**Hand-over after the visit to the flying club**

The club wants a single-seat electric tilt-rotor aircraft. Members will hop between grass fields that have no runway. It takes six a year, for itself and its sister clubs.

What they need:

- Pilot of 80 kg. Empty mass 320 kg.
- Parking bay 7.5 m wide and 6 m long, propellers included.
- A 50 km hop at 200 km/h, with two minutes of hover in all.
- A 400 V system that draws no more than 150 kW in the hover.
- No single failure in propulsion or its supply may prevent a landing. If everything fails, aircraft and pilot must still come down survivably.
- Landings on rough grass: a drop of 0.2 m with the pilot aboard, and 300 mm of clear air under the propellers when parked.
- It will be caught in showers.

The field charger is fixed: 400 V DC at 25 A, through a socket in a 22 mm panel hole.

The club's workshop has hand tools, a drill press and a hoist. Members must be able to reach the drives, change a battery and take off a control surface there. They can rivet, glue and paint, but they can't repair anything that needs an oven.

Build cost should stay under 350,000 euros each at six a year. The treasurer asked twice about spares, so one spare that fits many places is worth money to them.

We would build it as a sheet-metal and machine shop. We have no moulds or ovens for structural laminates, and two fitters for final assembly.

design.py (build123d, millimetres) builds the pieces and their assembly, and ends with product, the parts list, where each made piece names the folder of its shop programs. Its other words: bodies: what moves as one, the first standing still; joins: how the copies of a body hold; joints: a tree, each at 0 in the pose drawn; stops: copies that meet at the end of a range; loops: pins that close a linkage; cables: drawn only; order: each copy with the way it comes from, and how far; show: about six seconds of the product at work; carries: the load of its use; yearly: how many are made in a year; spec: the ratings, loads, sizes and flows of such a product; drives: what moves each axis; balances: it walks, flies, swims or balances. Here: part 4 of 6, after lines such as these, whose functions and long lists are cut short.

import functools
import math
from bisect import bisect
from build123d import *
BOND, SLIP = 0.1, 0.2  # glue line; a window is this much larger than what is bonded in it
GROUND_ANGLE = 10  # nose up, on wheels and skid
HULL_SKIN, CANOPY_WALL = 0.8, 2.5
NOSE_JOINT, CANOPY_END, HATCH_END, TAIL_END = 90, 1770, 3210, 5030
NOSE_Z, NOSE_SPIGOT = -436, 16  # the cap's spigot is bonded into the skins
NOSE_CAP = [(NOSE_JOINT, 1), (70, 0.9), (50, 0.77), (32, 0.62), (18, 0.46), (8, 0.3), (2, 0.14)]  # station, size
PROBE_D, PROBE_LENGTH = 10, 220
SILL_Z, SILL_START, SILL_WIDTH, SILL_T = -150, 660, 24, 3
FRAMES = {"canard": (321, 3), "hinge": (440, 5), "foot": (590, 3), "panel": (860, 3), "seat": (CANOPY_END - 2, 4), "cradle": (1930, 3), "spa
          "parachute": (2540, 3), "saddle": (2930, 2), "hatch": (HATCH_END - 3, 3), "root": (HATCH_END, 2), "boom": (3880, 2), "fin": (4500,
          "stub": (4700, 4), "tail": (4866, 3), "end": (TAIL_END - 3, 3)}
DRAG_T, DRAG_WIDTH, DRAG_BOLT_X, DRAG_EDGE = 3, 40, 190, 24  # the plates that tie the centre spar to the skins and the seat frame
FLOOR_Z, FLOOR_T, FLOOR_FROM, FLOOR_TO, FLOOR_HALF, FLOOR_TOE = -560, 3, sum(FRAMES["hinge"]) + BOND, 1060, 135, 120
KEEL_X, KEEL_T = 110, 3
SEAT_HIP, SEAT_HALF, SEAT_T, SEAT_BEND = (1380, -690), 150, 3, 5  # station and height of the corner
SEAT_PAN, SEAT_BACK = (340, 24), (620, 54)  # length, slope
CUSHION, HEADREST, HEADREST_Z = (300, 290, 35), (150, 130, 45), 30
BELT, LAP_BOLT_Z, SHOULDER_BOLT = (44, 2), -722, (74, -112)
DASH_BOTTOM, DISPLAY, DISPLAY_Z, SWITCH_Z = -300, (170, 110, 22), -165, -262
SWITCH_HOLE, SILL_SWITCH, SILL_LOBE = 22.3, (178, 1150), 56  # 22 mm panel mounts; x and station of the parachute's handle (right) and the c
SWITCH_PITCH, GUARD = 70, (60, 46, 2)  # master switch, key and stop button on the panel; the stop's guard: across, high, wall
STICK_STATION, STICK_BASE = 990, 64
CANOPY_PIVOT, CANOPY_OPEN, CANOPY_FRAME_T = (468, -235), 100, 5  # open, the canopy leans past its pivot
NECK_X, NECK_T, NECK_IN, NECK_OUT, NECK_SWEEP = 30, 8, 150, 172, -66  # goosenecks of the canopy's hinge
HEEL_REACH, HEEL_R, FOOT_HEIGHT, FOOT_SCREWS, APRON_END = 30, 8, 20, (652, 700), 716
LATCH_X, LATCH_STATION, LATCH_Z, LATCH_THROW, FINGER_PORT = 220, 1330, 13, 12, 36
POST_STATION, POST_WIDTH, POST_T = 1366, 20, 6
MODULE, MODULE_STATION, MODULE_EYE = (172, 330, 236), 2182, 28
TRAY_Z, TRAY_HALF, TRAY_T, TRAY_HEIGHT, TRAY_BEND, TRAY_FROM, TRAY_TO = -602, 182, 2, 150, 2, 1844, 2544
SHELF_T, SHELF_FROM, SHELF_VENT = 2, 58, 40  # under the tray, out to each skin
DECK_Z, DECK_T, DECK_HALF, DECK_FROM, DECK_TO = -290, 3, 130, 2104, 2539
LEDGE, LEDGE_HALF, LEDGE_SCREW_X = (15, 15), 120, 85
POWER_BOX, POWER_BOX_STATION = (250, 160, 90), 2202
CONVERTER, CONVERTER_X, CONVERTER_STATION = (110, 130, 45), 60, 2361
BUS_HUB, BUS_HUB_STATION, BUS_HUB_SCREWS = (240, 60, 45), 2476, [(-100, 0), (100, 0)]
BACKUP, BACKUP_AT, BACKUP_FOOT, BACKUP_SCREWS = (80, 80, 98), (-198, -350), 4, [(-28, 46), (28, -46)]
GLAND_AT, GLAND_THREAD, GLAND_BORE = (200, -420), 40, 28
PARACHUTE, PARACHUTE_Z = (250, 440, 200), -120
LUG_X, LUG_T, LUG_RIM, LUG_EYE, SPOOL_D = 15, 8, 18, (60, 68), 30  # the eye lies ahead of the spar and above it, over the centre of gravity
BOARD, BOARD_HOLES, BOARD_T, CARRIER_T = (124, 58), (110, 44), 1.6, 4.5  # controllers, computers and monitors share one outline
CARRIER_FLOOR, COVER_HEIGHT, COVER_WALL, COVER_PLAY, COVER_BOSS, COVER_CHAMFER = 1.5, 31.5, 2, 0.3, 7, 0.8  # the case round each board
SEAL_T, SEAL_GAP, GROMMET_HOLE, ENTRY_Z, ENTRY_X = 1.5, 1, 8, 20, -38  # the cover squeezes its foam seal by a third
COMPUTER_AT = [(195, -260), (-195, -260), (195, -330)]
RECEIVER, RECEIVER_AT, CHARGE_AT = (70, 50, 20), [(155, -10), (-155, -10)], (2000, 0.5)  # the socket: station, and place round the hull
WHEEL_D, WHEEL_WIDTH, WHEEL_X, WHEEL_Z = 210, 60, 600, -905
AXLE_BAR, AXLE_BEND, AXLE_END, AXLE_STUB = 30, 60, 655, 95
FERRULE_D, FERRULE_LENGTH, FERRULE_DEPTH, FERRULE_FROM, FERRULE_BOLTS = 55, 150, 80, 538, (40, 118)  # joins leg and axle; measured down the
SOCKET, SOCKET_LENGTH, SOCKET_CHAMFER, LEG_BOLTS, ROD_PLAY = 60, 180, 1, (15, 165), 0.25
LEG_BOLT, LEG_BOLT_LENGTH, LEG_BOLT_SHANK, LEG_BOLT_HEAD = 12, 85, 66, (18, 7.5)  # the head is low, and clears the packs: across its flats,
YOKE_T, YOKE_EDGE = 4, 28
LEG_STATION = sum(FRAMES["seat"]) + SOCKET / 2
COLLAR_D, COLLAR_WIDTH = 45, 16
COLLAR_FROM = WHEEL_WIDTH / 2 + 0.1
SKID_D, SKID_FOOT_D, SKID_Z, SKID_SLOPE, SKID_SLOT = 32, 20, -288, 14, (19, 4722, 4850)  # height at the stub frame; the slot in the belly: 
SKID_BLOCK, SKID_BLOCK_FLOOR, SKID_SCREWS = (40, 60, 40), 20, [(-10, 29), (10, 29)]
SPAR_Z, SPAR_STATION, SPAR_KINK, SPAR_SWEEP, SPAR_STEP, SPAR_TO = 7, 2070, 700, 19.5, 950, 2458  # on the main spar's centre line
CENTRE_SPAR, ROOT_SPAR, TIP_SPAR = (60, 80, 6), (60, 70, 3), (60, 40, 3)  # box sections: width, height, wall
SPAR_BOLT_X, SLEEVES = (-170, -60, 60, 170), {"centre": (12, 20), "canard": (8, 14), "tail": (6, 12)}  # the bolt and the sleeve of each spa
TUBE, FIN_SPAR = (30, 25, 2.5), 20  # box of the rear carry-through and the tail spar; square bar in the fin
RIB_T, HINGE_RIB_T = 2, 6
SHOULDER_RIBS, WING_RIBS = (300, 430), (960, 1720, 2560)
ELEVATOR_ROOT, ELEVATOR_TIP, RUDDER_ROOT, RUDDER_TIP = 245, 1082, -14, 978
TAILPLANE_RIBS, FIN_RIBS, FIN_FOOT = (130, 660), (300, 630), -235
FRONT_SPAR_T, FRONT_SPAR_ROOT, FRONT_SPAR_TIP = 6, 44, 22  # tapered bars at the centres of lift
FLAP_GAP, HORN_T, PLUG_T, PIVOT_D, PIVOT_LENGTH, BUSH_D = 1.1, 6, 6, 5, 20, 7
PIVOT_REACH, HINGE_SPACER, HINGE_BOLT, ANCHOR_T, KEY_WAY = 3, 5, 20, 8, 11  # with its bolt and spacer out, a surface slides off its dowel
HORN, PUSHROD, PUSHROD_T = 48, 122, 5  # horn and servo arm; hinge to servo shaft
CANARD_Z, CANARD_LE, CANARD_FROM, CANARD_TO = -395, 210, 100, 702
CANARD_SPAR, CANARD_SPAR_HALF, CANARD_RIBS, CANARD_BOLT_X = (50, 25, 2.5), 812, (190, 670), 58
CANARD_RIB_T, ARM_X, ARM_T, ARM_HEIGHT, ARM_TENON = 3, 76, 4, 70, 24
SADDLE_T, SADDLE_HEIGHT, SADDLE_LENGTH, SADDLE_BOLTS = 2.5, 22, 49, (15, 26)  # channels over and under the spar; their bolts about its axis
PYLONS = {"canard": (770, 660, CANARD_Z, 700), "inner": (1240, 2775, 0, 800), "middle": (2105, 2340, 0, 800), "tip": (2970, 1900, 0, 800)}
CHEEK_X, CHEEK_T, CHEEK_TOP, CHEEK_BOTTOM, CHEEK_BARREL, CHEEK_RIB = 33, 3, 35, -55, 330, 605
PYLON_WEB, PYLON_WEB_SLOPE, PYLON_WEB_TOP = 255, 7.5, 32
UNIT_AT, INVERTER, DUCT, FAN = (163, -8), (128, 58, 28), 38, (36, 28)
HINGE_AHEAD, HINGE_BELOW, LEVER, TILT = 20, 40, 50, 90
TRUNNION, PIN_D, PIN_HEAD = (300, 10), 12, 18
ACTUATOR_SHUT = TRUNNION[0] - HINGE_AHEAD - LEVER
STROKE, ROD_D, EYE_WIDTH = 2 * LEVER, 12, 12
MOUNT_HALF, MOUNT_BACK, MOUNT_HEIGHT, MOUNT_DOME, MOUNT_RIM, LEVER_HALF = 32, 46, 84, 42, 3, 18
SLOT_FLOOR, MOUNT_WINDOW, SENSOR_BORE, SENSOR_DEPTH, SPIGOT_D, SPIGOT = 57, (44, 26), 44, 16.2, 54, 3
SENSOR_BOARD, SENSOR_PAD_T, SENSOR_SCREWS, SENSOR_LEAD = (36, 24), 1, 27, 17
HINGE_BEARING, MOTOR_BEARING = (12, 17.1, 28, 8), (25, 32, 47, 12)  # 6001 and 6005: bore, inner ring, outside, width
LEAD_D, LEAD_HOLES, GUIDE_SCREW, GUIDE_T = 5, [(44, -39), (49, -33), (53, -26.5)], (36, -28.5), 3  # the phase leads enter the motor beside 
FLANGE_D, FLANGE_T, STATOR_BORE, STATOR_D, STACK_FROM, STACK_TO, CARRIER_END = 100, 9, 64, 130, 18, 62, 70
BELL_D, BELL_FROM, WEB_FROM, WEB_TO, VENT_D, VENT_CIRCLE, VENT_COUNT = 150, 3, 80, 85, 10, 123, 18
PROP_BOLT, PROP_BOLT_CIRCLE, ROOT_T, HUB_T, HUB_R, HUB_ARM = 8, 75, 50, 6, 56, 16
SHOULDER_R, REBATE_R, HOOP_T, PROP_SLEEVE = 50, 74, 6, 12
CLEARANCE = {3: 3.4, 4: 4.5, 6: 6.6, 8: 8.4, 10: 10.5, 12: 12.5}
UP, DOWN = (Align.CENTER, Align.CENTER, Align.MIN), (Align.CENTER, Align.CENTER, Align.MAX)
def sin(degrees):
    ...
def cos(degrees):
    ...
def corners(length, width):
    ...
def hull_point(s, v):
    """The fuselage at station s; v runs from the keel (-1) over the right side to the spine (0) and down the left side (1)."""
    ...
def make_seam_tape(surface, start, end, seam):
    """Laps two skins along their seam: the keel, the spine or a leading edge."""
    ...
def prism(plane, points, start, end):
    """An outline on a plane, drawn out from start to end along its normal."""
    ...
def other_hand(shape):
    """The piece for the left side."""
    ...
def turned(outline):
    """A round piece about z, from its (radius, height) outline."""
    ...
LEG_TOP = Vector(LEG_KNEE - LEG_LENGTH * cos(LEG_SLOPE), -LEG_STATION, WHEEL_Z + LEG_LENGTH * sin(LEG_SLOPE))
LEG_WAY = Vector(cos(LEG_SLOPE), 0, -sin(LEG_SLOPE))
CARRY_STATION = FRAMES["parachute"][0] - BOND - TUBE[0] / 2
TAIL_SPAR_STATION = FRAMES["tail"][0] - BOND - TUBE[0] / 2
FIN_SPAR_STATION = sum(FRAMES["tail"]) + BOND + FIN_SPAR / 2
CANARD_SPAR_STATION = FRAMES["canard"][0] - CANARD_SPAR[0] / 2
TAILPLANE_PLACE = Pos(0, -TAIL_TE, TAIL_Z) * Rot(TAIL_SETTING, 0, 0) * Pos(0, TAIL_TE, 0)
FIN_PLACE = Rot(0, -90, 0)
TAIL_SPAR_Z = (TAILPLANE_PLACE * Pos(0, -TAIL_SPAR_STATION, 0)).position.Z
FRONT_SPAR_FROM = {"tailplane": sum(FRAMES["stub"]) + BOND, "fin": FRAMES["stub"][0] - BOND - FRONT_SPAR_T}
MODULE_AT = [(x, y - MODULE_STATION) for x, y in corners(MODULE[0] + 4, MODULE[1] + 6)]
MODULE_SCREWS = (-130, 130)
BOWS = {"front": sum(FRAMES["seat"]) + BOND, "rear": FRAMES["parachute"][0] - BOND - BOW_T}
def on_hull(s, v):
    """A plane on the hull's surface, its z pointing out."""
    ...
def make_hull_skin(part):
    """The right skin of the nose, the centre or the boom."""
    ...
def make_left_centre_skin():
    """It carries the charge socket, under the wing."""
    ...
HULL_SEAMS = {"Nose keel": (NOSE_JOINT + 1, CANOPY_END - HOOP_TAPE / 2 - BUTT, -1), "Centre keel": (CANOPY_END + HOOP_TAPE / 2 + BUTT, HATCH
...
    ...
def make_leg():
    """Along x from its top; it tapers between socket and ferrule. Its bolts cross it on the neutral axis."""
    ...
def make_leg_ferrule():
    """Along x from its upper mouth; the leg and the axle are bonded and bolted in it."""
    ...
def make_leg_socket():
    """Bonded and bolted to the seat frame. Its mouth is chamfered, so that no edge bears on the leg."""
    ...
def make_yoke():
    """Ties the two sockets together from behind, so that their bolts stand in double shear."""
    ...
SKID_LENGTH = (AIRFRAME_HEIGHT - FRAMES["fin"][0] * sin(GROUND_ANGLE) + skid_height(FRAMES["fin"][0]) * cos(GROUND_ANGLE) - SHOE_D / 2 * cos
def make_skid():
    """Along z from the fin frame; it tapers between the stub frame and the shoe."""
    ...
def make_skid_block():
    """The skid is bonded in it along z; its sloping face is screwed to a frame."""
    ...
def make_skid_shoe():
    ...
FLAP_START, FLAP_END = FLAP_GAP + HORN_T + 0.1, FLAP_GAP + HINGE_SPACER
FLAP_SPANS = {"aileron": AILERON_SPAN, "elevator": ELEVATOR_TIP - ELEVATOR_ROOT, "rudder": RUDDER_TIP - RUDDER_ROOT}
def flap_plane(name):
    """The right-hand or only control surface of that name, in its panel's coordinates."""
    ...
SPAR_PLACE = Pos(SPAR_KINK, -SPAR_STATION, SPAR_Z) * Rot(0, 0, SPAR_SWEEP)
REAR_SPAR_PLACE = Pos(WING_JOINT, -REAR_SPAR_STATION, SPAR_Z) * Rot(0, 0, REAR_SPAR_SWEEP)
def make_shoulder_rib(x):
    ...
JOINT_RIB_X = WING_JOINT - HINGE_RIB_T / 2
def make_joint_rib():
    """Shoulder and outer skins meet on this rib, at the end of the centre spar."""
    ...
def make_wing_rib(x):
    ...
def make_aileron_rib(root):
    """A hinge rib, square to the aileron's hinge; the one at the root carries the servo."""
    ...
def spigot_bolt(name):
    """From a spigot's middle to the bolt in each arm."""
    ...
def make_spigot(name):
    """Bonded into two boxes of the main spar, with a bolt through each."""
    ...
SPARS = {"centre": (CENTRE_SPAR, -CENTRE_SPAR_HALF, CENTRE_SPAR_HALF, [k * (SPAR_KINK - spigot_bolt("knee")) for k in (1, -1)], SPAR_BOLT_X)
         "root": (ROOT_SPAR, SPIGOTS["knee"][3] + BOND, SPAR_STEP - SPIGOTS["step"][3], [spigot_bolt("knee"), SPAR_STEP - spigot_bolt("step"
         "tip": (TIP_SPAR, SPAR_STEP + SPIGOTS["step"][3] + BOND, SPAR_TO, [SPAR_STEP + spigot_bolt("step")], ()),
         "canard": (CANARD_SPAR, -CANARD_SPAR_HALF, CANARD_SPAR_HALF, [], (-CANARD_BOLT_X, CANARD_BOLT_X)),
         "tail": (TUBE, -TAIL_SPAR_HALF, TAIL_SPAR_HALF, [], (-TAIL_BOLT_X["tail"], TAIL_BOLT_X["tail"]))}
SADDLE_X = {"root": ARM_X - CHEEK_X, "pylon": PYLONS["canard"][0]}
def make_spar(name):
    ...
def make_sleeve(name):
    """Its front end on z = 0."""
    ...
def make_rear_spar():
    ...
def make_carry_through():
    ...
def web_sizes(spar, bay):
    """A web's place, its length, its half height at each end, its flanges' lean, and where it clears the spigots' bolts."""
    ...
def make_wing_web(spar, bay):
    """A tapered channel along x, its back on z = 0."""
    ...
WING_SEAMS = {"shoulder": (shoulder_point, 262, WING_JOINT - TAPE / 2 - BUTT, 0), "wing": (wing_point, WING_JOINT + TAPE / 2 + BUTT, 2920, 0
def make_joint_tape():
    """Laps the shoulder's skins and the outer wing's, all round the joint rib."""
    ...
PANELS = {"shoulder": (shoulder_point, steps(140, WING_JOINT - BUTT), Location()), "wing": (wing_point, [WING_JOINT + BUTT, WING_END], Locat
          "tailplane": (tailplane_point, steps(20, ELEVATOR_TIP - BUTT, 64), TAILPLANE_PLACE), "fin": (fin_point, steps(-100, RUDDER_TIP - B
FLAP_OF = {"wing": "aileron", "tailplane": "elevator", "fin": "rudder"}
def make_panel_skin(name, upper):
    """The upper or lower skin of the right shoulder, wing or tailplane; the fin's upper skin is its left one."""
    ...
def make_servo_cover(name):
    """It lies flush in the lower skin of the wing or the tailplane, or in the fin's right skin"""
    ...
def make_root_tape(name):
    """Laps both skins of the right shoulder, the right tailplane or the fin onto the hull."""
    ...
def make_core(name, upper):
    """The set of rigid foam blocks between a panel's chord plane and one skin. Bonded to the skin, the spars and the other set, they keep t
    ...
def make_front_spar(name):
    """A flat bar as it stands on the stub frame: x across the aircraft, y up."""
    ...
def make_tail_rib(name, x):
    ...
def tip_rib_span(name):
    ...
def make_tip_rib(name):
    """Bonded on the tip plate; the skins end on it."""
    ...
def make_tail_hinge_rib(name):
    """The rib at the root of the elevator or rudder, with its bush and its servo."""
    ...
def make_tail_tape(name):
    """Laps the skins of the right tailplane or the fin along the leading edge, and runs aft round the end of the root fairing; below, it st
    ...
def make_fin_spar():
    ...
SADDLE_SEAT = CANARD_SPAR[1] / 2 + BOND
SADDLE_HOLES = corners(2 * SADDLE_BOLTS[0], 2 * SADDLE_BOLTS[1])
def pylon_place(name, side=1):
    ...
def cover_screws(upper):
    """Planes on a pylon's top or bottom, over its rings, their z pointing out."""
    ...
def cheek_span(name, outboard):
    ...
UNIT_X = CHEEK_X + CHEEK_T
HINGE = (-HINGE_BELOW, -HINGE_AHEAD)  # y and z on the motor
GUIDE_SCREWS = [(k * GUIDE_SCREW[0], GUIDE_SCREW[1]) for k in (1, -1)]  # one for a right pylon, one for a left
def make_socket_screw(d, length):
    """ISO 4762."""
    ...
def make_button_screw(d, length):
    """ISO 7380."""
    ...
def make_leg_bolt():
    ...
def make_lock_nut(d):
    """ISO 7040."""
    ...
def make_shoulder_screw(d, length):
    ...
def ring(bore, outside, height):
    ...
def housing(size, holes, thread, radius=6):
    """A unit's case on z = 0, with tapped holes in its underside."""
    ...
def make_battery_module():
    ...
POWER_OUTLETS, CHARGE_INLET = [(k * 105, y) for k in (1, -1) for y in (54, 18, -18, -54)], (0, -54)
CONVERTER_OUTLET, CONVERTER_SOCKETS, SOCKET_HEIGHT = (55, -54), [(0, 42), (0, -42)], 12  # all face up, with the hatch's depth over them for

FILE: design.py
def make_power_box():
    with BuildPart() as box:
        add(housing(POWER_BOX, corners(POWER_BOX[0] - 30, POWER_BOX[1] - 30), 4, 12))
        with Locations((0, 0, POWER_BOX[2])):
            with Locations(*POWER_OUTLETS):
                Cylinder(11, SOCKET_HEIGHT, align=UP)  # one fused socket for each inverter
            Box(70, 40, 30, align=UP)  # service plug
            with Locations(CHARGE_INLET, CONVERTER_OUTLET, (-CONVERTER_OUTLET[0], CONVERTER_OUTLET[1])):
                Cylinder(11, SOCKET_HEIGHT, align=UP)  # for the charge lead and the converters
    return box.part


def make_converter():
    with BuildPart() as converter:
        add(housing(CONVERTER, [(0, -55), (0, 55)], 4))
        with Locations((0, 0, CONVERTER[2])):
            with GridLocations(10, 0, 9, 1):
                Box(6, CONVERTER[1], 12, align=DOWN, mode=Mode.SUBTRACT)
            with Locations(*CONVERTER_SOCKETS):
                Cylinder(11, 2 * SOCKET_HEIGHT)
    return converter.part


BUS_OUTLETS, BUS_INLET = [*[(x, 0) for x in range(12, 120, 12)], (66, 20), (90, 20)], (20, 19)  # on each side of the hub


def make_bus_hub():
    with BuildPart() as hub:
        add(housing(BUS_HUB, BUS_HUB_SCREWS, 4))
        with Locations(*[(k * x, y, BUS_HUB[2]) for k in (1, -1) for x, y in BUS_OUTLETS]):
            Box(9, 16, 8, align=UP)
        with Locations(*[(k * BUS_INLET[0], BUS_INLET[1], BUS_HUB[2]) for k in (1, -1)]):
            Cylinder(9, SOCKET_HEIGHT, align=UP)
    return hub.part


def make_backup_battery():
    """With its two screws drawn, it lifts out between the seat and the sill."""
    with BuildPart() as battery:
        with BuildSketch():
            RectangleRounded(*BACKUP[:2], 6)
        extrude(amount=BACKUP[2])
        with BuildSketch():
            with Locations(*BACKUP_SCREWS):
                RectangleRounded(12, 14, 3)
                Circle(CLEARANCE[4] / 2, mode=Mode.SUBTRACT)
        extrude(amount=BACKUP_FOOT)
    return battery.part


def make_gland():
    """On the wall's face at z = 0."""
    r, bore = GLAND_THREAD / 2, GLAND_BORE / 2
    return turned([(bore, -12), (r, -12), (r, 0), (r + 4, 0), (r + 4, 20), (bore + 3, 30), (bore, 30)])


def make_gland_nut():
    return ring(GLAND_THREAD, GLAND_THREAD + 10, 6)


def make_parachute():
    return housing((PARACHUTE[0], PARACHUTE[2], PARACHUTE[1]), corners(*PARACHUTE_BOLTS), 8, 30)


def make_receiver():
    with BuildPart() as receiver:
        Box(RECEIVER[0], RECEIVER[1], 4, align=UP)
        Box(RECEIVER[1], RECEIVER[1], RECEIVER[2], align=UP)
        with GridLocations(60, 0, 2, 1):
            Cylinder(CLEARANCE[3] / 2, 10, mode=Mode.SUBTRACT)
    return receiver.part


def make_display():
    with BuildPart() as display:
        add(housing(DISPLAY, corners(*BOARD_HOLES), 4))
        with Locations((0, 0, DISPLAY[2])):
            Box(DISPLAY[0] - 20, DISPLAY[1] - 20, 1.5, align=DOWN, mode=Mode.SUBTRACT)
    return display.part


def make_stick():
    with BuildPart() as stick:
        add(housing((STICK_BASE, STICK_BASE, 60), corners(STICK_BASE - 14, STICK_BASE - 14), 4))
        add(turned([(0, 60), (26, 60), (9, 100), (9, 150), (22, 155), (15, 170), (18, 220), (20, 255), (12, 268), (0, 270)]))
    return stick.part


def make_panel_switch(head):
    """A 22 mm switch on the panel's face at z = 0: a mushroom head, or a key's barrel."""
    return turned([(0, -45), (10, -45), (10, -13), (11, -13), (11, 0), (14.75, 0), (14.75, 11), (9, 11), (9, 20), (head / 2, 20), (head / 2, 30), (head / 3, 37), (0, 39)])


def make_stop_guard():
    """Clamped under the stop button; its rim stands above the head."""
    r, (_, height, wall) = GUARD[0] / 2, GUARD
    return turned([(SWITCH_HOLE / 2, 0), (r, 0), (r, height), (r - wall, height), (r - wall, wall), (SWITCH_HOLE / 2, wall)])


def make_climb_lever():
    """On a 22 mm bush. It senses the hand's push and pull; the rocker under the thumb tilts the rotors."""
    with BuildPart() as lever:
        add(turned([(0, -45), (10, -45), (10, -13), (11, -13), (11, 0), (17, 0), (17, 6), (8, 16), (8, 24), (14, 32), (15, 70), (12, 80), (0, 80)]))
        with Locations((0, 0, 80)):
            Box(9, 18, 5, align=UP)
    return lever.part


def make_cover_seal():
    with BuildPart() as seal:
        with BuildSketch(Plane.XY.offset(CARRIER_FLOOR)):
            RectangleRounded(*COVER_OUTSIDE, COVER_CORNER + COVER_WALL)
            RectangleRounded(*COVER_INSIDE, COVER_CORNER, mode=Mode.SUBTRACT)
        extrude(amount=SEAL_T)
    return seal.part


def make_grommet():
    """On the wall's outer face at z = 0."""
    neck, lip, back = GROMMET_HOLE / 2, GROMMET_HOLE / 2 + 1, -COVER_WALL
    return turned([(2, back - 1.5), (lip, back - 1.5), (lip, back), (neck, back), (neck, 0), (lip, 0), (lip, 1.5), (2, 1.5)])


def make_lead_seal():
    """Plugs the mount's bore round the angle sensor's lead."""
    return ring(3, 9, 6)


def make_hinge_spacer():
    return ring(PIVOT_D + 0.2, 10, HINGE_SPACER)


def make_blade_sleeve():
    return ring(CLEARANCE[PROP_BOLT], PROP_SLEEVE, ROOT_T)


def make_charge_socket():
    """With its cap, on the panel's face at z = 0."""
    return turned([(0, -35), (10, -35), (10, -13), (11, -13), (11, 0), (15, 0), (15, 3), (13, 3), (13, 15), (0, 15)])


def make_switch_nut():
    return ring(22, 28, 3.5)


def make_shim():
    """DIN 988 12 x 18 x 1."""
    return ring(PIN_D + 0.05, 18, 1)


def make_cushion():
    with BuildPart() as cushion:
        Box(*CUSHION, align=UP)
        fillet(cushion.edges().filter_by_position(Axis.Z, 1, CUSHION[2]), 14)
    return cushion.part


def make_headrest():
    with BuildPart() as headrest:
        Box(*HEADREST, align=UP)
        fillet(headrest.edges().filter_by_position(Axis.Z, 1, HEADREST[2]), 18)
    return headrest.part


def make_harness():
    """Buckled on the empty seat: the lap belt runs round the seat to the keel beams, and the shoulder straps up to the seat frame."""
    (width, t), (hip, low), keel, wall = BELT, SEAT_HIP, KEEL_X + KEEL_T, FRAMES["seat"][0]
    lap, edge, tab = low + 48, SEAT_HALF + 2, LAP_BOLT_Z + 20
    inside = [(keel, LAP_BOLT_Z - 14), (keel, tab + t), (edge, tab + t), (edge, lap)]
    outside = [(keel + t, LAP_BOLT_Z - 14), (keel + t, tab), (edge + t, tab), (edge + t, lap + t)]
    belt = inside + [(-x, z) for x, z in inside[::-1]] + [(-x, z) for x, z in outside] + outside[::-1]
    over = [tuple(Vector(SEAT_HIP) + Vector(along, SEAT_T + 48).rotate(Axis.Z, SEAT_BACK[1]))[:2] for along in (85, SEAT_BACK[0])]
    under_side = [(hip, lap), *over, (wall, SHOULDER_BOLT[1] - 22), (wall, SHOULDER_BOLT[1] + 16)]
    strap = under_side + [(s - t, z + t) for s, z in under_side[::-1]]
    with BuildPart() as harness:
        add(prism(Plane.XZ, belt, hip - width / 2, hip + width / 2))
        for k in (1, -1):
            add(prism(SIDE_VIEW, strap, k * SHOULDER_BOLT[0] - width / 2, k * SHOULDER_BOLT[0] + width / 2))
        with Locations((0, -hip, lap)):
            Cylinder(21, 18, align=UP)  # rotary buckle
        with Locations(SIDE_VIEW * Pos(hip, LAP_BOLT_Z), *[Plane.XZ.offset(wall) * Pos(k * SHOULDER_BOLT[0], SHOULDER_BOLT[1]) for k in (1, -1)]):
            Cylinder(CLEARANCE[8] / 2, 2 * edge, mode=Mode.SUBTRACT)
    return harness.part

def make_latch_case():
    """On z = 0; its bolt runs along -y, the knob's slot ends its travel, and a ball detent holds it open or shut."""
    with BuildPart() as case:
        add(housing((20, 56, LATCH_Z + 8), [(0, -18), (0, 18)], 3, 2))
        with Locations(Plane((0, 0, LATCH_Z), z_dir=(0, 1, 0))):
            Cylinder(4.05, 56, mode=Mode.SUBTRACT)
        with BuildSketch(Plane.XY.offset(LATCH_Z)):
            SlotCenterPoint((0, LATCH_THROW / 2), (0, 0), 5)
        extrude(amount=20, mode=Mode.SUBTRACT)
    return case.part


def make_latch_bolt():
    reach = POST_STATION + POST_T + 3 - LATCH_STATION
    with BuildPart() as bolt:
        with Locations(Plane((0, 14, LATCH_Z), z_dir=(0, -1, 0))):
            Cylinder(4, reach + 14, align=UP)
        with Locations((0, 0, LATCH_Z)):
            Cylinder(2.48, 14, align=UP)
        with Locations((0, 0, LATCH_Z + 12)):
            Cylinder(7, 12, align=UP)
    return bolt.part


PROBE_SHANK = NOSE_JOINT + NOSE_SPIGOT - NOSE_CAP[-1][0]


def make_probe():
    """Pitot-static probe: its collar bears on the nose cap, and its nut on the cap's spigot."""
    r = PROBE_D / 2
    return turned([(0, -PROBE_SHANK - 14), (4, -PROBE_SHANK - 14), (4, 3 - PROBE_SHANK), (r, 3 - PROBE_SHANK), (r, 0), (9, 0), (r, 14), (r, PROBE_LENGTH - 20), (1.5, PROBE_LENGTH), (0, PROBE_LENGTH)])


def make_wheel_hub():
    """With its two sealed bearings."""
    half, bore = WHEEL_WIDTH / 2, AXLE_BAR / 2
    side = [(bore, half), (26, half), (28, 12), (44, 12), (47, half - 6), (56, half - 6), (56, half - 10), (50, half - 10)]
    return turned(side + [(r, -z) for r, z in side[::-1]])


def make_tyre():
    half, r = WHEEL_WIDTH / 2, WHEEL_D / 2
    with BuildPart() as tyre:
        with BuildSketch(Plane.XZ):
            with BuildLine():
                Polyline((r - half, half), (56.5, half - 6), (56.5, half - 10), (50, half - 10), (50, 10 - half), (56.5, 10 - half), (56.5, 6 - half), (r - half, -half))
                ThreePointArc((r - half, -half), (r, 0), (r - half, half))
            make_face()
        revolve(axis=Axis.Z)
    return tyre.part


def make_axle_collar():
    """DIN 705, cross-drilled."""
    with BuildPart() as collar:
        add(ring(AXLE_BAR, COLLAR_D, COLLAR_WIDTH))
        with Locations(Plane.YZ * Pos(0, COLLAR_WIDTH / 2)):
            Cylinder(CLEARANCE[6] / 2, COLLAR_D + 2, mode=Mode.SUBTRACT)
    return collar.part


# ================================================================ where the copies stand, in the airframe
AIRFRAME = Pos(0, 0, AIRFRAME_HEIGHT) * Rot(GROUND_ANGLE, 0, 0)
SIDES, HOME = (1, -1), Location()
TO_RIGHT, TO_LEFT, AHEAD, AFT, ABOVE, BELOW = (1, 0, 0), (-1, 0, 0), (0, 1, 0), (0, -1, 0), (0, 0, 1), (0, 0, -1)


def facing(origin, way, x_dir=None):
    """A place whose z points that way."""
    return Plane(origin, x_dir=x_dir or (AHEAD if way[0] else TO_RIGHT), z_dir=way).location


def pair(place, plate=None):
    """A place on the right and its image on the left. A plate of that thickness is turned over there; any other piece is symmetric about its xz plane."""
    plane = Plane(place).offset(plate or 0)
    origin, x_dir, z_dir = (Vector(-v.X, v.Y, v.Z) for v in (plane.origin, plane.x_dir, plane.z_dir))
    return [place, Plane(origin, x_dir=x_dir, z_dir=z_dir if plate is None else -z_dir).location]


def on(places, *local):
    """The local places on each of the places."""
    return [place * one for place in places for one in local]


def pattern(points, z=0.0):
    return [Pos(x, y, z) for x, y in points]


def spanwise(x, thickness):
    return pair(Plane.YZ.offset(x).location, thickness)


def seat_place(start, heading, along):
    return SIDE_VIEW.location * Pos(*start) * Rot(0, 0, heading) * Pos(along, SEAT_T, 0) * Rot(-90, 0, 90)


FLIP = Rot(180, 0, 0)
SEAT_FRAME_AFT = sum(FRAMES["seat"])

# ---- fuselage
STICK = Pos(0, -STICK_STATION, FLOOR_Z + FLOOR_T)
DISPLAY_PLACE = facing((0, -sum(FRAMES["panel"]), DISPLAY_Z), AFT)
PARACHUTE_HANDLE, CLIMB_LEVER = (Pos(k * SILL_SWITCH[0], -SILL_SWITCH[1], SILL_Z) for k in SIDES)
MASTER, KEY, STOP_GUARD = (facing((k * SWITCH_PITCH, -sum(FRAMES["panel"]), SWITCH_Z), AFT) for k in (-1, 0, 1))
STOP = STOP_GUARD * Pos(0, 0, GUARD[2])
CHARGE_SOCKET = on_hull(*CHARGE_AT).location
PANEL_MOUNTS = [(PARACHUTE_HANDLE, SILL_T), (CLIMB_LEVER, SILL_T), (CHARGE_SOCKET, HULL_SKIN + 0.02), *[(place, FRAMES["panel"][1]) for place in (MASTER, KEY, STOP_GUARD)]]
COMPUTERS = [facing((x, -FRAMES["seat"][0], z), AHEAD) for x, z in COMPUTER_AT]
BACKUP_PLACE = facing((BACKUP_AT[0], -FRAMES["seat"][0], BACKUP_AT[1]), AHEAD)
GLANDS = pair(facing((GLAND_AT[0], -FRAMES["seat"][0], GLAND_AT[1]), AHEAD))
RECEIVERS = [facing((x, -FRAMES["seat"][0], z), AHEAD) for x, z in RECEIVER_AT]  # they see the sky through the canopy
MODULES = pattern(MODULE_AT, TRAY_Z + TRAY_T)
MONITORS = on(MODULES, Pos(0, 0, MODULE[2]))
MODULE_HEADS = [Pos(x, y + along, TRAY_Z - SHELF_T * on_shelf(y + along)) * FLIP for x, y in MODULE_AT for along in MODULE_SCREWS]
POWER_BOX_PLACE = Pos(0, -POWER_BOX_STATION, DECK_Z + DECK_T)
CONVERTERS = [Pos(k * CONVERTER_X, -CONVERTER_STATION, DECK_Z + DECK_T) for k in SIDES]
BUS_HUB_PLACE = Pos(0, -BUS_HUB_STATION, DECK_Z + DECK_T)
PARACHUTE_PLACE = facing((0, -sum(FRAMES["parachute"]), PARACHUTE_Z), AFT)
PIVOT = Pos(0, -CANOPY_PIVOT[0], CANOPY_PIVOT[1])
LATCHES = [Pos(k * LATCH_X, -LATCH_STATION, SILL_Z + CANOPY_FRAME_T) for k in SIDES]
PROBE = facing((0, -NOSE_CAP[-1][0], NOSE_Z), AHEAD)
SOCKETS, AXLES = pair(facing(LEG_TOP, AFT, LEG_WAY), 0), pair(facing((AXLE_END, -LEG_STATION, WHEEL_Z), AHEAD, TO_LEFT), 0)
FERRULES = on(SOCKETS, Pos(FERRULE_FROM, 0, 0))
SKID_BLOCKS = [facing((0, -FRAMES[name][0], skid_height(FRAMES[name][0])), (0, -cos(SKID_SLOPE), -sin(SKID_SLOPE))) for name in ("fin", "stub")]
SKID_HEADS = [facing((x, -sum(FRAMES[name]), skid_height(FRAMES[name][0]) + up), AFT) for name in ("fin", "stub") for x, up in SKID_SCREWS]
HATCH_PLACES = [plane.location for bow in BOWS for plane in hatch_screws(bow)]
WHEELS = pair(facing((WHEEL_X, -LEG_STATION, WHEEL_Z), TO_RIGHT))
COLLARS = on(WHEELS, *[turn * Pos(0, 0, COLLAR_FROM) for turn in (FLIP, HOME)])

# ---- each bolt as the place of its head and its grip
SPAR_BOLTS = [(facing((x, CENTRE_SPAR[0] / 2 - SPAR_STATION, SPAR_Z), AHEAD), CENTRE_SPAR[0] + FRAMES["spar"][1]) for x in SPAR_BOLT_X]
KNEE = Pos(SPAR_KINK, -SPAR_STATION, SPAR_Z)
SPIGOT_BOLTS = [(place, ROOT_SPAR[0]) for spar, along in ((KNEE, -spigot_bolt("knee")), *[(SPAR_PLACE, at) for at in SPARS["root"][3] + SPARS["tip"][3]])
                for place in pair(spar * facing((along, -ROOT_SPAR[0] / 2, 0), AFT))]
LEG_SCREWS = [(facing((x, -SEAT_FRAME_AFT - SOCKET - YOKE_T, z), AFT), FRAMES["seat"][1] + SOCKET + YOKE_T) for x, z in leg_bolts()]
BELT_BOLTS = [(place, BELT[1] + KEEL_T) for place in pair(facing((KEEL_X + KEEL_T + BELT[1], -SEAT_HIP[0], LAP_BOLT_Z), TO_RIGHT))]
BELT_BOLTS += [(place, BELT[1] + FRAMES["seat"][1]) for place in pair(facing((SHOULDER_BOLT[0], BELT[1] - FRAMES["seat"][0], SHOULDER_BOLT[1]), AHEAD))]
CANARD_BOLTS = [(facing((k * CANARD_BOLT_X, CANARD_SPAR[0] - FRAMES["canard"][0], CANARD_Z), AHEAD), CANARD_SPAR[0] + FRAMES["canard"][1]) for k in SIDES]
BRIDLE_EYE = Pos(0, LUG_EYE[0] - SPAR_STATION, SPAR_Z + LUG_EYE[1])
DRAG_BOLTS = [(Pos(k * DRAG_BOLT_X, -SPAR_STATION, SIDE_PLATES["Upper drag"][0] + DRAG_T), CENTRE_SPAR[1] + 2 * DRAG_T) for k in SIDES]
FERRULE_SCREWS = [(place, FERRULE_D) for place in on(FERRULES, *[Pos(along, 0, FERRULE_D / 2) for along in FERRULE_BOLTS])]
# the saddles' pairs: right and left root, right and left pylon
SADDLE_PAIRS = [Pos(k * x, -CANARD_SPAR_STATION, CANARD_Z) for x in SADDLE_X.values() for k in SIDES]
SADDLES = on(SADDLE_PAIRS, facing((0, 0, SADDLE_SEAT), AFT), facing((0, 0, -SADDLE_SEAT), AHEAD))
SADDLE_BOLTS_UP = [(place * Pos(0, 0, SADDLE_SEAT + SADDLE_T), 2 * (SADDLE_SEAT + SADDLE_T)) for place in SADDLE_PAIRS]
SADDLE_SCREWS = [(SADDLE_PAIRS[n] * facing((k * (CHEEK_X + plate), y, z), (k, 0, 0)), plate + BOND + SADDLE_T)
                 for n, plate, faces in ((0, ARM_T, [1]), (1, ARM_T, [-1]), (2, CHEEK_T, SIDES), (3, CHEEK_T, SIDES)) for k in faces for y, z in SADDLE_HOLES]
BRIDLE_BOLTS = [(BRIDLE_EYE * facing((LUG_X + LUG_T, 0, 0), TO_RIGHT), 2 * (LUG_X + LUG_T))]
COLLAR_BOLTS = [(place, COLLAR_D) for place in on(COLLARS, facing((COLLAR_D / 2, 0, COLLAR_WIDTH / 2), TO_RIGHT))]
FRONT_GRIP = FRONT_SPAR_T + BOND + FRAMES["stub"][1]
FRONT_BOLTS = [(facing((x, -FRONT_SPAR_FROM["tailplane"] - FRONT_SPAR_T, z), AFT), FRONT_GRIP) for x, z in tail_bolts("stub")[:2]]
FRONT_BOLTS += [(facing((x, -FRONT_SPAR_FROM["fin"], z), AHEAD), FRONT_GRIP) for x, z in tail_bolts("stub")[2:]]
TAIL_BOLTS = [(facing((x, TUBE[0] / 2 - TAIL_SPAR_STATION, z), AHEAD), TUBE[0] + BOND + FRAMES["tail"][1]) for x, z in tail_bolts("tail")[:2]]
FIN_BOLTS = [(facing((x, -FRAMES["tail"][0], z), AHEAD), FRAMES["tail"][1] + BOND + FIN_SPAR) for x, z in tail_bolts("tail")[2:]]


def heads(bolts):
    return [place for place, _ in bolts]


def nuts(bolts):
    return [place * Pos(0, 0, -grip) * FLIP for place, grip in bolts]


# ---- control surfaces: right and left aileron, right and left elevator, rudder
FLAPS = [("aileron", 1), ("aileron", -1), ("elevator", 1), ("elevator", -1), ("rudder", 1)]
PANEL_PLACES = {flap: PANELS[panel][2] for panel, flap in FLAP_OF.items()}


def on_flaps(local, plate=None, tip=False):
    """A place on each hinge, measured from its root or its tip."""
    return [pair(PANEL_PLACES[name] * flap_plane(name).location * Pos(0, 0, FLAP_SPANS[name] * tip) * local, plate)[side < 0] for name, side in FLAPS]


HINGES, SERVOS = on_flaps(HOME), on_flaps(Pos(PUSHROD, 0, -HINGE_RIB_T))
ROD_AT = FLAP_GAP + HORN_T
HORN_PINS, ARM_PINS = (on_flaps(Pos(x, -HORN, ROD_AT)) for x in (0, PUSHROD))
FLAP_SKINS = on_flaps(Pos(0, 0, FLAP_START))
ANCHOR_AT = -FLAP_END - PLUG_T - BOND  # from the tip

# ---- the eight stations, right before left, from the canard to the tips
STATIONS = [(name, side) for name in PYLONS for side in SIDES]
HANDS = [side * (1, -1)[list(PYLONS).index(name) % 2] for name, side in STATIONS]  # neighbours turn opposite ways
PODS = [pylon_place(*station) for station in STATIONS]
TILT_HINGE = Pos(0, HINGE_AHEAD, -HINGE_BELOW)
MOTORS = on(PODS, TILT_HINGE * Rot(TILT, 0, 0) * TILT_HINGE.inverse() * Rot(90, 0, 0))
ACTUATORS = on(PODS, facing((0, *TRUNNION), AFT))
RODS = on(ACTUATORS, Pos(0, 0, ACTUATOR_SHUT + STROKE))
PINS = [pod * facing((side * UNIT_X, y, z), (side, 0, 0)) for pod, (_, side) in zip(PODS, STATIONS) for y, z in ((HINGE_AHEAD, -HINGE_BELOW), TRUNNION)]
HINGE_BEARINGS = on(MOTORS, *pair(facing((MOUNT_HALF - HINGE_BEARING[3], *HINGE), TO_RIGHT)))
MOTOR_BEARINGS = on(MOTORS, Pos(0, 0, -SPIGOT), Pos(0, 0, CARRIER_END - MOTOR_BEARING[3]))
INVERTERS, CONTROLLERS = ([pod * facing((k * side * UNIT_X, *UNIT_AT), (k * side, 0, 0)) for pod, (_, side) in zip(PODS, STATIONS)] for k in (-1, 1))
COVER_PLACES = [plane.location for upper in (True, False) for plane in cover_screws(upper)]
PYLON_FLOOR = facing((0, CHEEK_BARREL - PYLON_WEB, CHEEK_BOTTOM), ABOVE, AHEAD)
PYLON_BOX = [Pos(0, CHEEK_BARREL + 2, CHEEK_BOTTOM) * Rot(PYLON_WEB_SLOPE, 0, 0) * facing((0, 0, 0), ABOVE, AHEAD), facing((0, CHEEK_BARREL, PYLON_WEB_TOP), BELOW, AHEAD)]
GUIDES = [motor * pair(Pos(0, 0, -GUIDE_T), GUIDE_T)[side > 0] for motor, (_, side) in zip(MOTORS, STATIONS)]  # on the inboard side, as the inverter is
GUIDE_HEADS = [motor * Pos(*GUIDE_SCREWS[side > 0], -GUIDE_T) * FLIP for motor, (_, side) in zip(MOTORS, STATIONS)]
SENSOR_Z = SENSOR_PAD_T - SENSOR_DEPTH
BOARD_SCREWS = pattern(corners(*BOARD_HOLES), COVER_HEIGHT)
BOARDS = [*CONTROLLERS, *COMPUTERS, *MONITORS]
GROMMETS = [[place * entry.location for entry in ENTRIES["controller" if n < len(CONTROLLERS) else "board"]] for n, place in enumerate(BOARDS)]


def cheek_places(name, outboard):
    return pair(Pos(0, -PYLONS[name][1], PYLONS[name][2]) * Plane.YZ.offset(cheek_span(name, outboard)).location, CHEEK_T)


def blade_places(hand):
    return on([motor for motor, turn in zip(MOTORS, HANDS) if turn == hand], *[Rot(0, 0, a) * Pos(0, 0, WEB_TO + ROOT_T / 2) for a in (0, 120, 240)])


def copies(piece, *places):
    """The piece at each of the places, as the aircraft stands on the ground."""
    return [AIRFRAME * place * piece for place in places]


if __name__ == "__main__":
    assembly = Compound(children=[
        *copies(make_hull_skin("nose"), HOME),  # Right nose skin
        *copies(other_hand(make_hull_skin("nose")), HOME),  # Left nose skin
        *copies(make_hull_skin("centre"), HOME),  # Right centre skin
        *copies(make_left_centre_skin(), HOME),  # Left centre skin
        *copies(make_hull_skin("boom"), HOME),  # Right boom skin
        *copies(other_hand(make_hull_skin("boom")), HOME),  # Left boom skin
        *copies(make_seam_tape(hull_point, *HULL_SEAMS["Nose keel"]), HOME),  # Nose keel tape
        *copies(make_seam_tape(hull_point, *HULL_SEAMS["Centre keel"]), HOME),  # Centre keel tape
        *copies(make_seam_tape(hull_point, *HULL_SEAMS["Boom keel"]), HOME),  # Boom keel tape
        *copies(make_seam_tape(hull_point, *HULL_SEAMS["Nose spine"]), HOME),  # Nose spine tape
        *copies(make_seam_tape(hull_point, *HULL_SEAMS["Boom spine"]), HOME),  # Boom spine tape
        *copies(make_hoop_tape(CANOPY_END), HOME),  # Cockpit hoop tape
        *copies(make_hoop_tape(HATCH_END), HOME),  # Boom hoop tape
        *copies(make_hatch("service"), HOME),  # Service hatch
        *copies(make_hatch("parachute"), HOME),  # Parachute cover
        *copies(make_hatch_bow("front"), Plane.XZ.offset(BOWS["front"]).location),  # Front hatch bow
        *copies(make_hatch_bow("rear"), Plane.XZ.offset(BOWS["rear"]).location),  # Rear hatch bow
        *copies(make_button_screw(3, 8), *HATCH_PLACES),  # Hatch screw
        *copies(make_nose_cap(), Pos(0, 0, NOSE_Z)),  # Nose cap
        *copies(make_canard_frame(), frame_place("canard")),  # Canard frame
        *copies(make_hinge_frame(), frame_place("hinge")),  # Hinge frame
        *copies(make_foot_frame(), frame_place("foot")),  # Foot frame
        *copies(make_panel_frame(), frame_place("panel")),  # Panel frame
        *copies(make_seat_frame(), frame_place("seat")),  # Seat frame
        *copies(make_cradle_frame(), frame_place("cradle")),  # Cradle frame
        *copies(make_spar_frame(), frame_place("spar")),  # Spar frame
        *copies(make_parachute_frame(), frame_place("parachute")),  # Parachute frame
        *copies(make_saddle_frame(), frame_place("saddle")),  # Saddle frame
        *copies(make_ring_frame("hatch"), frame_place("hatch")),  # Hatch frame
        *copies(make_ring_frame("root"), frame_place("root")),  # Root frame
        *copies(make_ring_frame("boom"), frame_place("boom")),  # Boom frame
        *copies(make_skid_frame("fin"), frame_place("fin")),  # Fin frame
        *copies(make_skid_frame("stub"), frame_place("stub")),  # Stub frame
        *copies(make_skid_frame("tail"), frame_place("tail")),  # Tail frame
        *copies(make_end_frame(), frame_place("end")),  # End frame
        *copies(make_frame_flange("Canard"), HOME),  # Canard flange
        *copies(make_frame_flange("Hinge"), HOME),  # Hinge flange
        *copies(make_frame_flange("Foot"), HOME),  # Foot flange
        *copies(make_frame_flange("Panel"), HOME),  # Panel flange
        *copies(make_frame_flange("Seat front"), HOME),  # Seat front flange
        *copies(make_frame_flange("Seat rear"), HOME),  # Seat rear flange
        *copies(make_frame_flange("Cradle"), HOME),  # Cradle flange
        *copies(make_frame_flange("Spar"), HOME),  # Spar flange
        *copies(make_frame_flange("Parachute"), HOME),  # Parachute flange
        *copies(make_frame_flange("Saddle"), HOME),  # Saddle flange
        *copies(make_frame_flange("Hatch"), HOME),  # Hatch flange
        *copies(make_frame_flange("Root"), HOME),  # Root flange
        *copies(make_frame_flange("Boom"), HOME),  # Boom flange
        *copies(make_frame_flange("Fin"), HOME),  # Fin flange
        *copies(make_frame_flange("Stub"), HOME),  # Stub flange
        *copies(make_frame_flange("Tail"), HOME),  # Tail flange
        *copies(make_drag_plate("Upper drag"), *pair(Pos(0, 0, SIDE_PLATES["Upper drag"][0]), DRAG_T)),  # Upper drag plate
        *copies(make_drag_plate("Lower drag"), *pair(Pos(0, 0, SIDE_PLATES["Lower drag"][0]), DRAG_T)),  # Lower drag plate
        *copies(make_socket_screw(12, 110), *heads(DRAG_BOLTS)),  # Drag bolt
        *copies(make_lock_nut(12), *nuts(DRAG_BOLTS)),  # Drag nut
        *copies(make_tray_shelf(), *pair(Pos(0, 0, SIDE_PLATES["Shelf"][0]), SHELF_T)),  # Tray shelf
        *copies(make_plate_flange("Upper drag"), HOME),  # Upper drag flange
        *copies(make_plate_flange("Lower drag"), HOME),  # Lower drag flange
        *copies(make_plate_flange("Shelf"), HOME),  # Shelf flange
        *copies(make_sill(), *pair(Pos(0, 0, SILL_Z - SILL_T), SILL_T)),  # Sill
        *copies(make_latch_post(), *[Plane.XZ.offset(POST_STATION).location * Pos(k * LATCH_X, SILL_Z) for k in SIDES]),  # Latch post
        *copies(make_keel_beam(), *pair(Pos(KEEL_X + KEEL_T, 0, 0) * SIDE_VIEW.location, KEEL_T)),  # Keel beam
        *copies(make_floor(), Pos(0, 0, FLOOR_Z)),  # Floor
        *copies(make_seat(), SIDE_VIEW.location),  # Seat
        *copies(make_cushion(), seat_place(SEAT_KNEE, -SEAT_PAN[1], 150), seat_place(SEAT_HIP, SEAT_BACK[1], 240)),  # Cushion
        *copies(make_headrest(), facing((0, -FRAMES["seat"][0], HEADREST_Z), AHEAD)),  # Headrest
        *copies(make_harness(), HOME),  # Harness
        *copies(make_socket_screw(8, 20), *heads(BELT_BOLTS)),  # Harness bolt
        *copies(make_lock_nut(8), *nuts(BELT_BOLTS)),  # Harness nut
        *copies(make_stick(), STICK),  # Stick
        *copies(make_socket_screw(4, 10), *on([STICK * FLIP], *pattern(corners(STICK_BASE - 14, STICK_BASE - 14), FLOOR_T))),  # Stick screw
        *copies(make_display(), DISPLAY_PLACE),  # Display
        *copies(make_socket_screw(4, 10), *on([DISPLAY_PLACE * FLIP], *pattern(corners(*BOARD_HOLES), FRAMES["panel"][1]))),  # Display screw
        *copies(make_stop_guard(), STOP_GUARD),  # Stop guard
        *copies(make_panel_switch(40), STOP),  # Stop button
        *copies(make_panel_switch(24), KEY),  # Arming switch
        *copies(make_panel_switch(28), MASTER),  # Master switch
        *copies(make_panel_switch(30), PARACHUTE_HANDLE),  # Parachute switch
        *copies(make_climb_lever(), CLIMB_LEVER),  # Climb lever
        *copies(make_charge_socket(), CHARGE_SOCKET),  # Charge socket
        *copies(make_switch_nut(), *nuts(PANEL_MOUNTS)),  # Switch nut
        *copies(make_gland(), *GLANDS),  # Gland
        *copies(make_gland_nut(), *nuts([(place, FRAMES["seat"][1]) for place in GLANDS])),  # Gland nut
        *copies(make_backup_battery(), BACKUP_PLACE),  # Backup battery
        *copies(make_socket_screw(4, 10), *on([BACKUP_PLACE], *pattern(BACKUP_SCREWS, BACKUP_FOOT))),  # Backup screw
        *copies(make_board_carrier(), *BOARDS),  # Board carrier
        *copies(make_cover_seal(), *BOARDS),  # Cover seal
        *copies(make_cover("controller"), *CONTROLLERS),  # Controller cover
        *copies(make_cover("board"), *COMPUTERS, *MONITORS),  # Board cover
        *copies(make_grommet(), *sum(GROMMETS, [])),  # Grommet
        *copies(make_board(), *on(COMPUTERS, Pos(0, 0, CARRIER_T))),  # Flight computer

        *copies(make_board(), *on(MONITORS, Pos(0, 0, CARRIER_T))),  # Battery monitor
        *copies(make_socket_screw(3, 35), *on(COMPUTERS + MONITORS, *BOARD_SCREWS)),  # Board screw
        *copies(make_receiver(), *RECEIVERS),  # Receiver
        *copies(make_button_screw(3, 8), *on(RECEIVERS, *pattern([(-30, 0), (30, 0)], 4))),  # Receiver screw
        *copies(make_battery_tray(), Pos(0, 0, TRAY_Z)),  # Battery tray
        *copies(make_battery_module(), *MODULES),  # Battery module
        *copies(make_socket_screw(8, 16), *MODULE_HEADS),  # Module screw
        *copies(make_ledge(), *[Pos(0, -s, DECK_Z - LEDGE[1] / 2) for s in LEDGES]),  # Ledge
        *copies(make_deck(), Pos(0, 0, DECK_Z)),  # Deck
        *copies(make_socket_screw(4, 10), *pattern(LEDGE_SCREWS, DECK_Z + DECK_T)),  # Ledge screw
        *copies(make_power_box(), POWER_BOX_PLACE),  # Power box
        *copies(make_converter(), *CONVERTERS),  # Converter
        *copies(make_bus_hub(), BUS_HUB_PLACE),  # Bus hub
        *copies(make_socket_screw(4, 10), *on(pattern(deck_screws(), DECK_Z), FLIP)),  # Deck screw
        *copies(make_parachute(), PARACHUTE_PLACE),  # Parachute
        *copies(make_socket_screw(8, 16), *on([PARACHUTE_PLACE * FLIP], *pattern(corners(*PARACHUTE_BOLTS), FRAMES["parachute"][1]))),  # Parachute screw
        *copies(make_bridle_lug(), *on([Pos(0, -SPAR_STATION, SPAR_Z)], *spanwise(LUG_X, LUG_T))),  # Bridle lug
        *copies(make_bridle_spool(), BRIDLE_EYE * facing((-LUG_X, 0, 0), TO_RIGHT)),  # Bridle spool
        *copies(make_socket_screw(12, 65), *heads(BRIDLE_BOLTS)),  # Bridle bolt
        *copies(make_lock_nut(12), *nuts(BRIDLE_BOLTS)),  # Bridle nut
        *copies(make_probe(), PROBE),  # Probe
        *copies(make_lock_nut(8), *nuts([(PROBE, PROBE_SHANK)])),  # Probe nut
        *copies(make_pivot_block(), PIVOT),  # Pivot block
        *copies(make_socket_screw(6, 16), *pair(facing((NECK_X / 2, -FRAMES["hinge"][0], CANOPY_PIVOT[1]), AHEAD))),  # Pivot block screw
        *copies(make_shoulder_screw(8, 10), *pair(PIVOT * facing((NECK_X, 0, 0), TO_RIGHT))),  # Canopy pivot
        *copies(make_gooseneck(), *pair(PIVOT * Pos(NECK_X + 0.1 + NECK_T, 0, 0) * SIDE_VIEW.location, NECK_T)),  # Gooseneck
        *copies(make_canopy_frame(), Pos(0, 0, SILL_Z)),  # Canopy frame
        *copies(make_socket_screw(4, 25), *on(pattern(FOOT_HOLES, SILL_Z - FOOT_HEIGHT), FLIP)),  # Gooseneck screw
        *copies(make_canopy_hoop(), Plane.XZ.offset(HOOP_STATION).location),  # Canopy hoop
        *copies(make_canopy(), HOME),  # Canopy
        *copies(make_latch_case(), *LATCHES),  # Latch case
        *copies(make_latch_bolt(), *LATCHES),  # Latch bolt
        *copies(make_button_screw(3, 10), *on(LATCHES, *[FLIP * Pos(0, along, CANOPY_FRAME_T) for along in (-18, 18)])),  # Latch screw
        *copies(make_leg_socket(), *SOCKETS),  # Leg socket
        *copies(make_yoke(), Plane.XZ.offset(SEAT_FRAME_AFT + SOCKET).location),  # Yoke
        *copies(make_leg(), *SOCKETS),  # Leg
        *copies(make_leg_ferrule(), *FERRULES),  # Leg ferrule
        *copies(make_axle(), *AXLES),  # Axle
        *copies(make_socket_screw(6, 65), *heads(FERRULE_SCREWS)),  # Ferrule bolt
        *copies(make_lock_nut(6), *nuts(FERRULE_SCREWS)),  # Ferrule nut
        *copies(make_leg_bolt(), *heads(LEG_SCREWS)),  # Leg bolt
        *copies(make_lock_nut(LEG_BOLT), *nuts(LEG_SCREWS)),  # Leg nut
        *copies(make_wheel_hub(), *WHEELS),  # Wheel hub
        *copies(make_tyre(), *WHEELS),  # Tyre
        *copies(make_axle_collar(), *COLLARS),  # Axle collar
        *copies(make_socket_screw(6, 55), *heads(COLLAR_BOLTS)),  # Collar screw
        *copies(make_lock_nut(6), *nuts(COLLAR_BOLTS)),  # Collar nut
        *copies(make_skid(), SKID_BLOCKS[0]),  # Skid
        *copies(make_skid_block(), *SKID_BLOCKS),  # Skid block
        *copies(make_socket_screw(8, 20), *SKID_HEADS),  # Skid screw
        *copies(make_skid_shoe(), SKID_BLOCKS[0] * Pos(0, 0, SKID_LENGTH)),  # Skid shoe
        *copies(make_spar("centre"), Pos(0, -SPAR_STATION, SPAR_Z)),  # Centre spar
        *copies(make_sleeve("centre"), *heads(SPAR_BOLTS)),  # Spar sleeve
        *copies(make_carry_through(), Pos(0, -CARRY_STATION, SPAR_Z)),  # Carry-through
        *copies(make_spigot("knee"), *pair(KNEE, 0)),  # Knee spigot
        *copies(make_spar("root"), *pair(SPAR_PLACE, 0)),  # Root spar
        *copies(make_spigot("step"), *pair(SPAR_PLACE * Pos(SPAR_STEP, 0, 0), 0)),  # Step spigot
        *copies(make_spar("tip"), *pair(SPAR_PLACE, 0)),  # Tip spar
        *copies(make_rear_spar(), *pair(REAR_SPAR_PLACE, 0)),  # Rear spar
        *copies(make_wing_web("main", 0), *pair(web_sizes("main", 0)[0])),  # First main web
        *copies(make_wing_web("main", 1), *pair(web_sizes("main", 1)[0])),  # Second main web
        *copies(make_wing_web("main", 2), *pair(web_sizes("main", 2)[0])),  # Third main web
        *copies(make_wing_web("main", 3), *pair(web_sizes("main", 3)[0])),  # Fourth main web
        *copies(make_wing_web("main", 4), *pair(web_sizes("main", 4)[0])),  # Fifth main web
        *copies(make_wing_web("main", 5), *pair(web_sizes("main", 5)[0])),  # Sixth main web
        *copies(make_wing_web("rear", 0), *pair(web_sizes("rear", 0)[0])),  # First rear web
        *copies(make_wing_web("rear", 1), *pair(web_sizes("rear", 1)[0])),  # Second rear web
        *copies(make_wing_web("rear", 2), *pair(web_sizes("rear", 2)[0])),  # Third rear web
        *copies(make_wing_web("rear", 3), *pair(web_sizes("rear", 3)[0])),  # Fourth rear web
        *copies(make_socket_screw(12, 80), *heads(SPAR_BOLTS + SPIGOT_BOLTS)),  # Spar bolt
        *copies(make_lock_nut(12), *nuts(SPAR_BOLTS + SPIGOT_BOLTS)),  # Spar nut
        *copies(make_shoulder_rib(SHOULDER_RIBS[0]), *spanwise(SHOULDER_RIBS[0], RIB_T)),  # Inner shoulder rib
        *copies(make_shoulder_rib(SHOULDER_RIBS[1]), *spanwise(SHOULDER_RIBS[1], RIB_T)),  # Outer shoulder rib
        *copies(make_joint_rib(), *spanwise(JOINT_RIB_X, HINGE_RIB_T)),  # Joint rib
        *copies(make_wing_rib(WING_RIBS[0]), *spanwise(WING_RIBS[0], RIB_T)),  # Inner wing rib
        *copies(make_wing_rib(WING_RIBS[1]), *spanwise(WING_RIBS[1], RIB_T)),  # Middle wing rib
        *copies(make_wing_rib(WING_RIBS[2]), *spanwise(WING_RIBS[2], RIB_T)),  # Outer wing rib
        *copies(make_aileron_rib(True), *on_flaps(Pos(0, 0, -HINGE_RIB_T), HINGE_RIB_T)[:2]),  # Aileron servo rib
        *copies(make_aileron_rib(False), *on_flaps(HOME, HINGE_RIB_T, tip=True)[:2]),  # Aileron end rib
        *copies(make_core("shoulder", True), HOME),  # Right upper shoulder core
        *copies(other_hand(make_core("shoulder", True)), HOME),  # Left upper shoulder core
        *copies(make_core("shoulder", False), HOME),  # Right lower shoulder core
        *copies(other_hand(make_core("shoulder", False)), HOME),  # Left lower shoulder core
        *copies(make_core("wing", True), HOME),  # Right upper wing core
        *copies(other_hand(make_core("wing", True)), HOME),  # Left upper wing core
        *copies(make_core("wing", False), HOME),  # Right lower wing core
        *copies(other_hand(make_core("wing", False)), HOME),  # Left lower wing core
        *copies(make_core("tailplane", True), TAILPLANE_PLACE),  # Right upper tailplane core
        *copies(other_hand(make_core("tailplane", True)), TAILPLANE_PLACE),  # Left upper tailplane core
        *copies(make_core("tailplane", False), TAILPLANE_PLACE),  # Right lower tailplane core
        *copies(other_hand(make_core("tailplane", False)), TAILPLANE_PLACE),  # Left lower tailplane core
        *copies(make_core("fin", True), FIN_PLACE),  # Left fin core
        *copies(make_core("fin", False), FIN_PLACE),  # Right fin core
        *copies(make_panel_skin("shoulder", True), HOME),  # Right upper shoulder skin
        *copies(other_hand(make_panel_skin("shoulder", True)), HOME),  # Left upper shoulder skin
        *copies(make_panel_skin("shoulder", False), HOME),  # Right lower shoulder skin
        *copies(other_hand(make_panel_skin("shoulder", False)), HOME),  # Left lower shoulder skin
        *copies(make_panel_skin("wing", True), HOME),  # Right upper wing skin
        *copies(other_hand(make_panel_skin("wing", True)), HOME),  # Left upper wing skin
        *copies(make_panel_skin("wing", False), HOME),  # Right lower wing skin
        *copies(other_hand(make_panel_skin("wing", False)), HOME),  # Left lower wing skin
        *copies(make_seam_tape(*WING_SEAMS["shoulder"]), HOME),  # Right shoulder tape
        *copies(other_hand(make_seam_tape(*WING_SEAMS["shoulder"])), HOME),  # Left shoulder tape
        *copies(make_seam_tape(*WING_SEAMS["wing"]), HOME),  # Right wing tape
        *copies(other_hand(make_seam_tape(*WING_SEAMS["wing"])), HOME),  # Left wing tape
        *copies(make_joint_tape(), HOME),  # Right joint tape
        *copies(other_hand(make_joint_tape()), HOME),  # Left joint tape
        *copies(make_panel_skin("tailplane", True), TAILPLANE_PLACE),  # Right upper tailplane skin
        *copies(other_hand(make_panel_skin("tailplane", True)), TAILPLANE_PLACE),  # Left upper tailplane skin
        *copies(make_panel_skin("tailplane", False), TAILPLANE_PLACE),  # Right lower tailplane skin
        *copies(other_hand(make_panel_skin("tailplane", False)), TAILPLANE_PLACE),  # Left lower tailplane skin
        *copies(make_panel_skin("fin", True), FIN_PLACE),  # Left fin skin
        *copies(make_panel_skin("fin", False), FIN_PLACE),  # Right fin skin
        *copies(make_tail_tape("tailplane"), TAILPLANE_PLACE),  # Right tailplane tape
        *copies(other_hand(make_tail_tape("tailplane")), TAILPLANE_PLACE),  # Left tailplane tape
        *copies(make_tail_tape("fin"), FIN_PLACE),  # Fin tape
        *copies(make_root_tape("shoulder"), HOME),  # Right shoulder root tape
        *copies(other_hand(make_root_tape("shoulder")), HOME),  # Left shoulder root tape
        *copies(make_root_tape("tailplane"), TAILPLANE_PLACE),  # Right tailplane root tape
        *copies(other_hand(make_root_tape("tailplane")), TAILPLANE_PLACE),  # Left tailplane root tape
        *copies(make_root_tape("fin"), FIN_PLACE),  # Fin root tape
        *copies(make_servo_cover("wing"), HOME),  # Right aileron servo cover
        *copies(other_hand(make_servo_cover("wing")), HOME),  # Left aileron servo cover
        *copies(make_servo_cover("tailplane"), TAILPLANE_PLACE),  # Right elevator servo cover
        *copies(other_hand(make_servo_cover("tailplane")), TAILPLANE_PLACE),  # Left elevator servo cover
        *copies(make_servo_cover("fin"), FIN_PLACE),  # Rudder servo cover
        *copies(make_spar("tail"), Pos(0, -TAIL_SPAR_STATION, TAIL_SPAR_Z)),  # Tail spar
        *copies(make_fin_spar(), Pos(0, -FIN_SPAR_STATION, 0) * FIN_PLACE),  # Fin spar
        *copies(make_front_spar("tailplane"), Plane.XZ.offset(FRONT_SPAR_FROM["tailplane"]).location),  # Tailplane front spar
        *copies(make_front_spar("fin"), Plane.XZ.offset(FRONT_SPAR_FROM["fin"]).location),  # Fin front spar
        *copies(make_sleeve("tail"), *heads(TAIL_BOLTS)),  # Tail sleeve
        *copies(make_socket_screw(6, 20), *heads(FRONT_BOLTS)),  # Front spar bolt
        *copies(make_socket_screw(6, 45), *heads(TAIL_BOLTS)),  # Tail spar bolt
        *copies(make_socket_screw(6, 35), *heads(FIN_BOLTS)),  # Fin spar bolt
        *copies(make_lock_nut(6), *nuts(FRONT_BOLTS + TAIL_BOLTS + FIN_BOLTS)),  # Tail nut
        *copies(make_tail_rib("tailplane", TAILPLANE_RIBS[0]), *on([TAILPLANE_PLACE], *spanwise(TAILPLANE_RIBS[0], RIB_T))),  # Inner tailplane rib
        *copies(make_tail_rib("tailplane", TAILPLANE_RIBS[1]), *on([TAILPLANE_PLACE], *spanwise(TAILPLANE_RIBS[1], RIB_T))),  # Outer tailplane rib
        *copies(make_tail_rib("fin", FIN_RIBS[0]), FIN_PLACE * spanwise(FIN_RIBS[0], RIB_T)[0]),  # Lower fin rib
        *copies(make_tail_rib("fin", FIN_RIBS[1]), FIN_PLACE * spanwise(FIN_RIBS[1], RIB_T)[0]),  # Upper fin rib
        *copies(make_tail_hinge_rib("tailplane"), *on([TAILPLANE_PLACE], *spanwise(ELEVATOR_ROOT - HINGE_RIB_T, HINGE_RIB_T))),  # Elevator servo rib
        *copies(make_tail_hinge_rib("fin"), FIN_PLACE * spanwise(RUDDER_ROOT - HINGE_RIB_T, HINGE_RIB_T)[0]),  # Rudder servo rib
        *copies(make_tip_rib("tailplane"), *on([TAILPLANE_PLACE], *spanwise(tip_rib_span("tailplane"), HINGE_RIB_T))),  # Tailplane tip rib
        *copies(make_tip_rib("fin"), FIN_PLACE * spanwise(tip_rib_span("fin"), HINGE_RIB_T)[0]),  # Fin tip rib
        *copies(make_wing_web("tailplane", 0), *on([TAILPLANE_PLACE], *pair(web_sizes("tailplane", 0)[0]))),  # First tailplane web
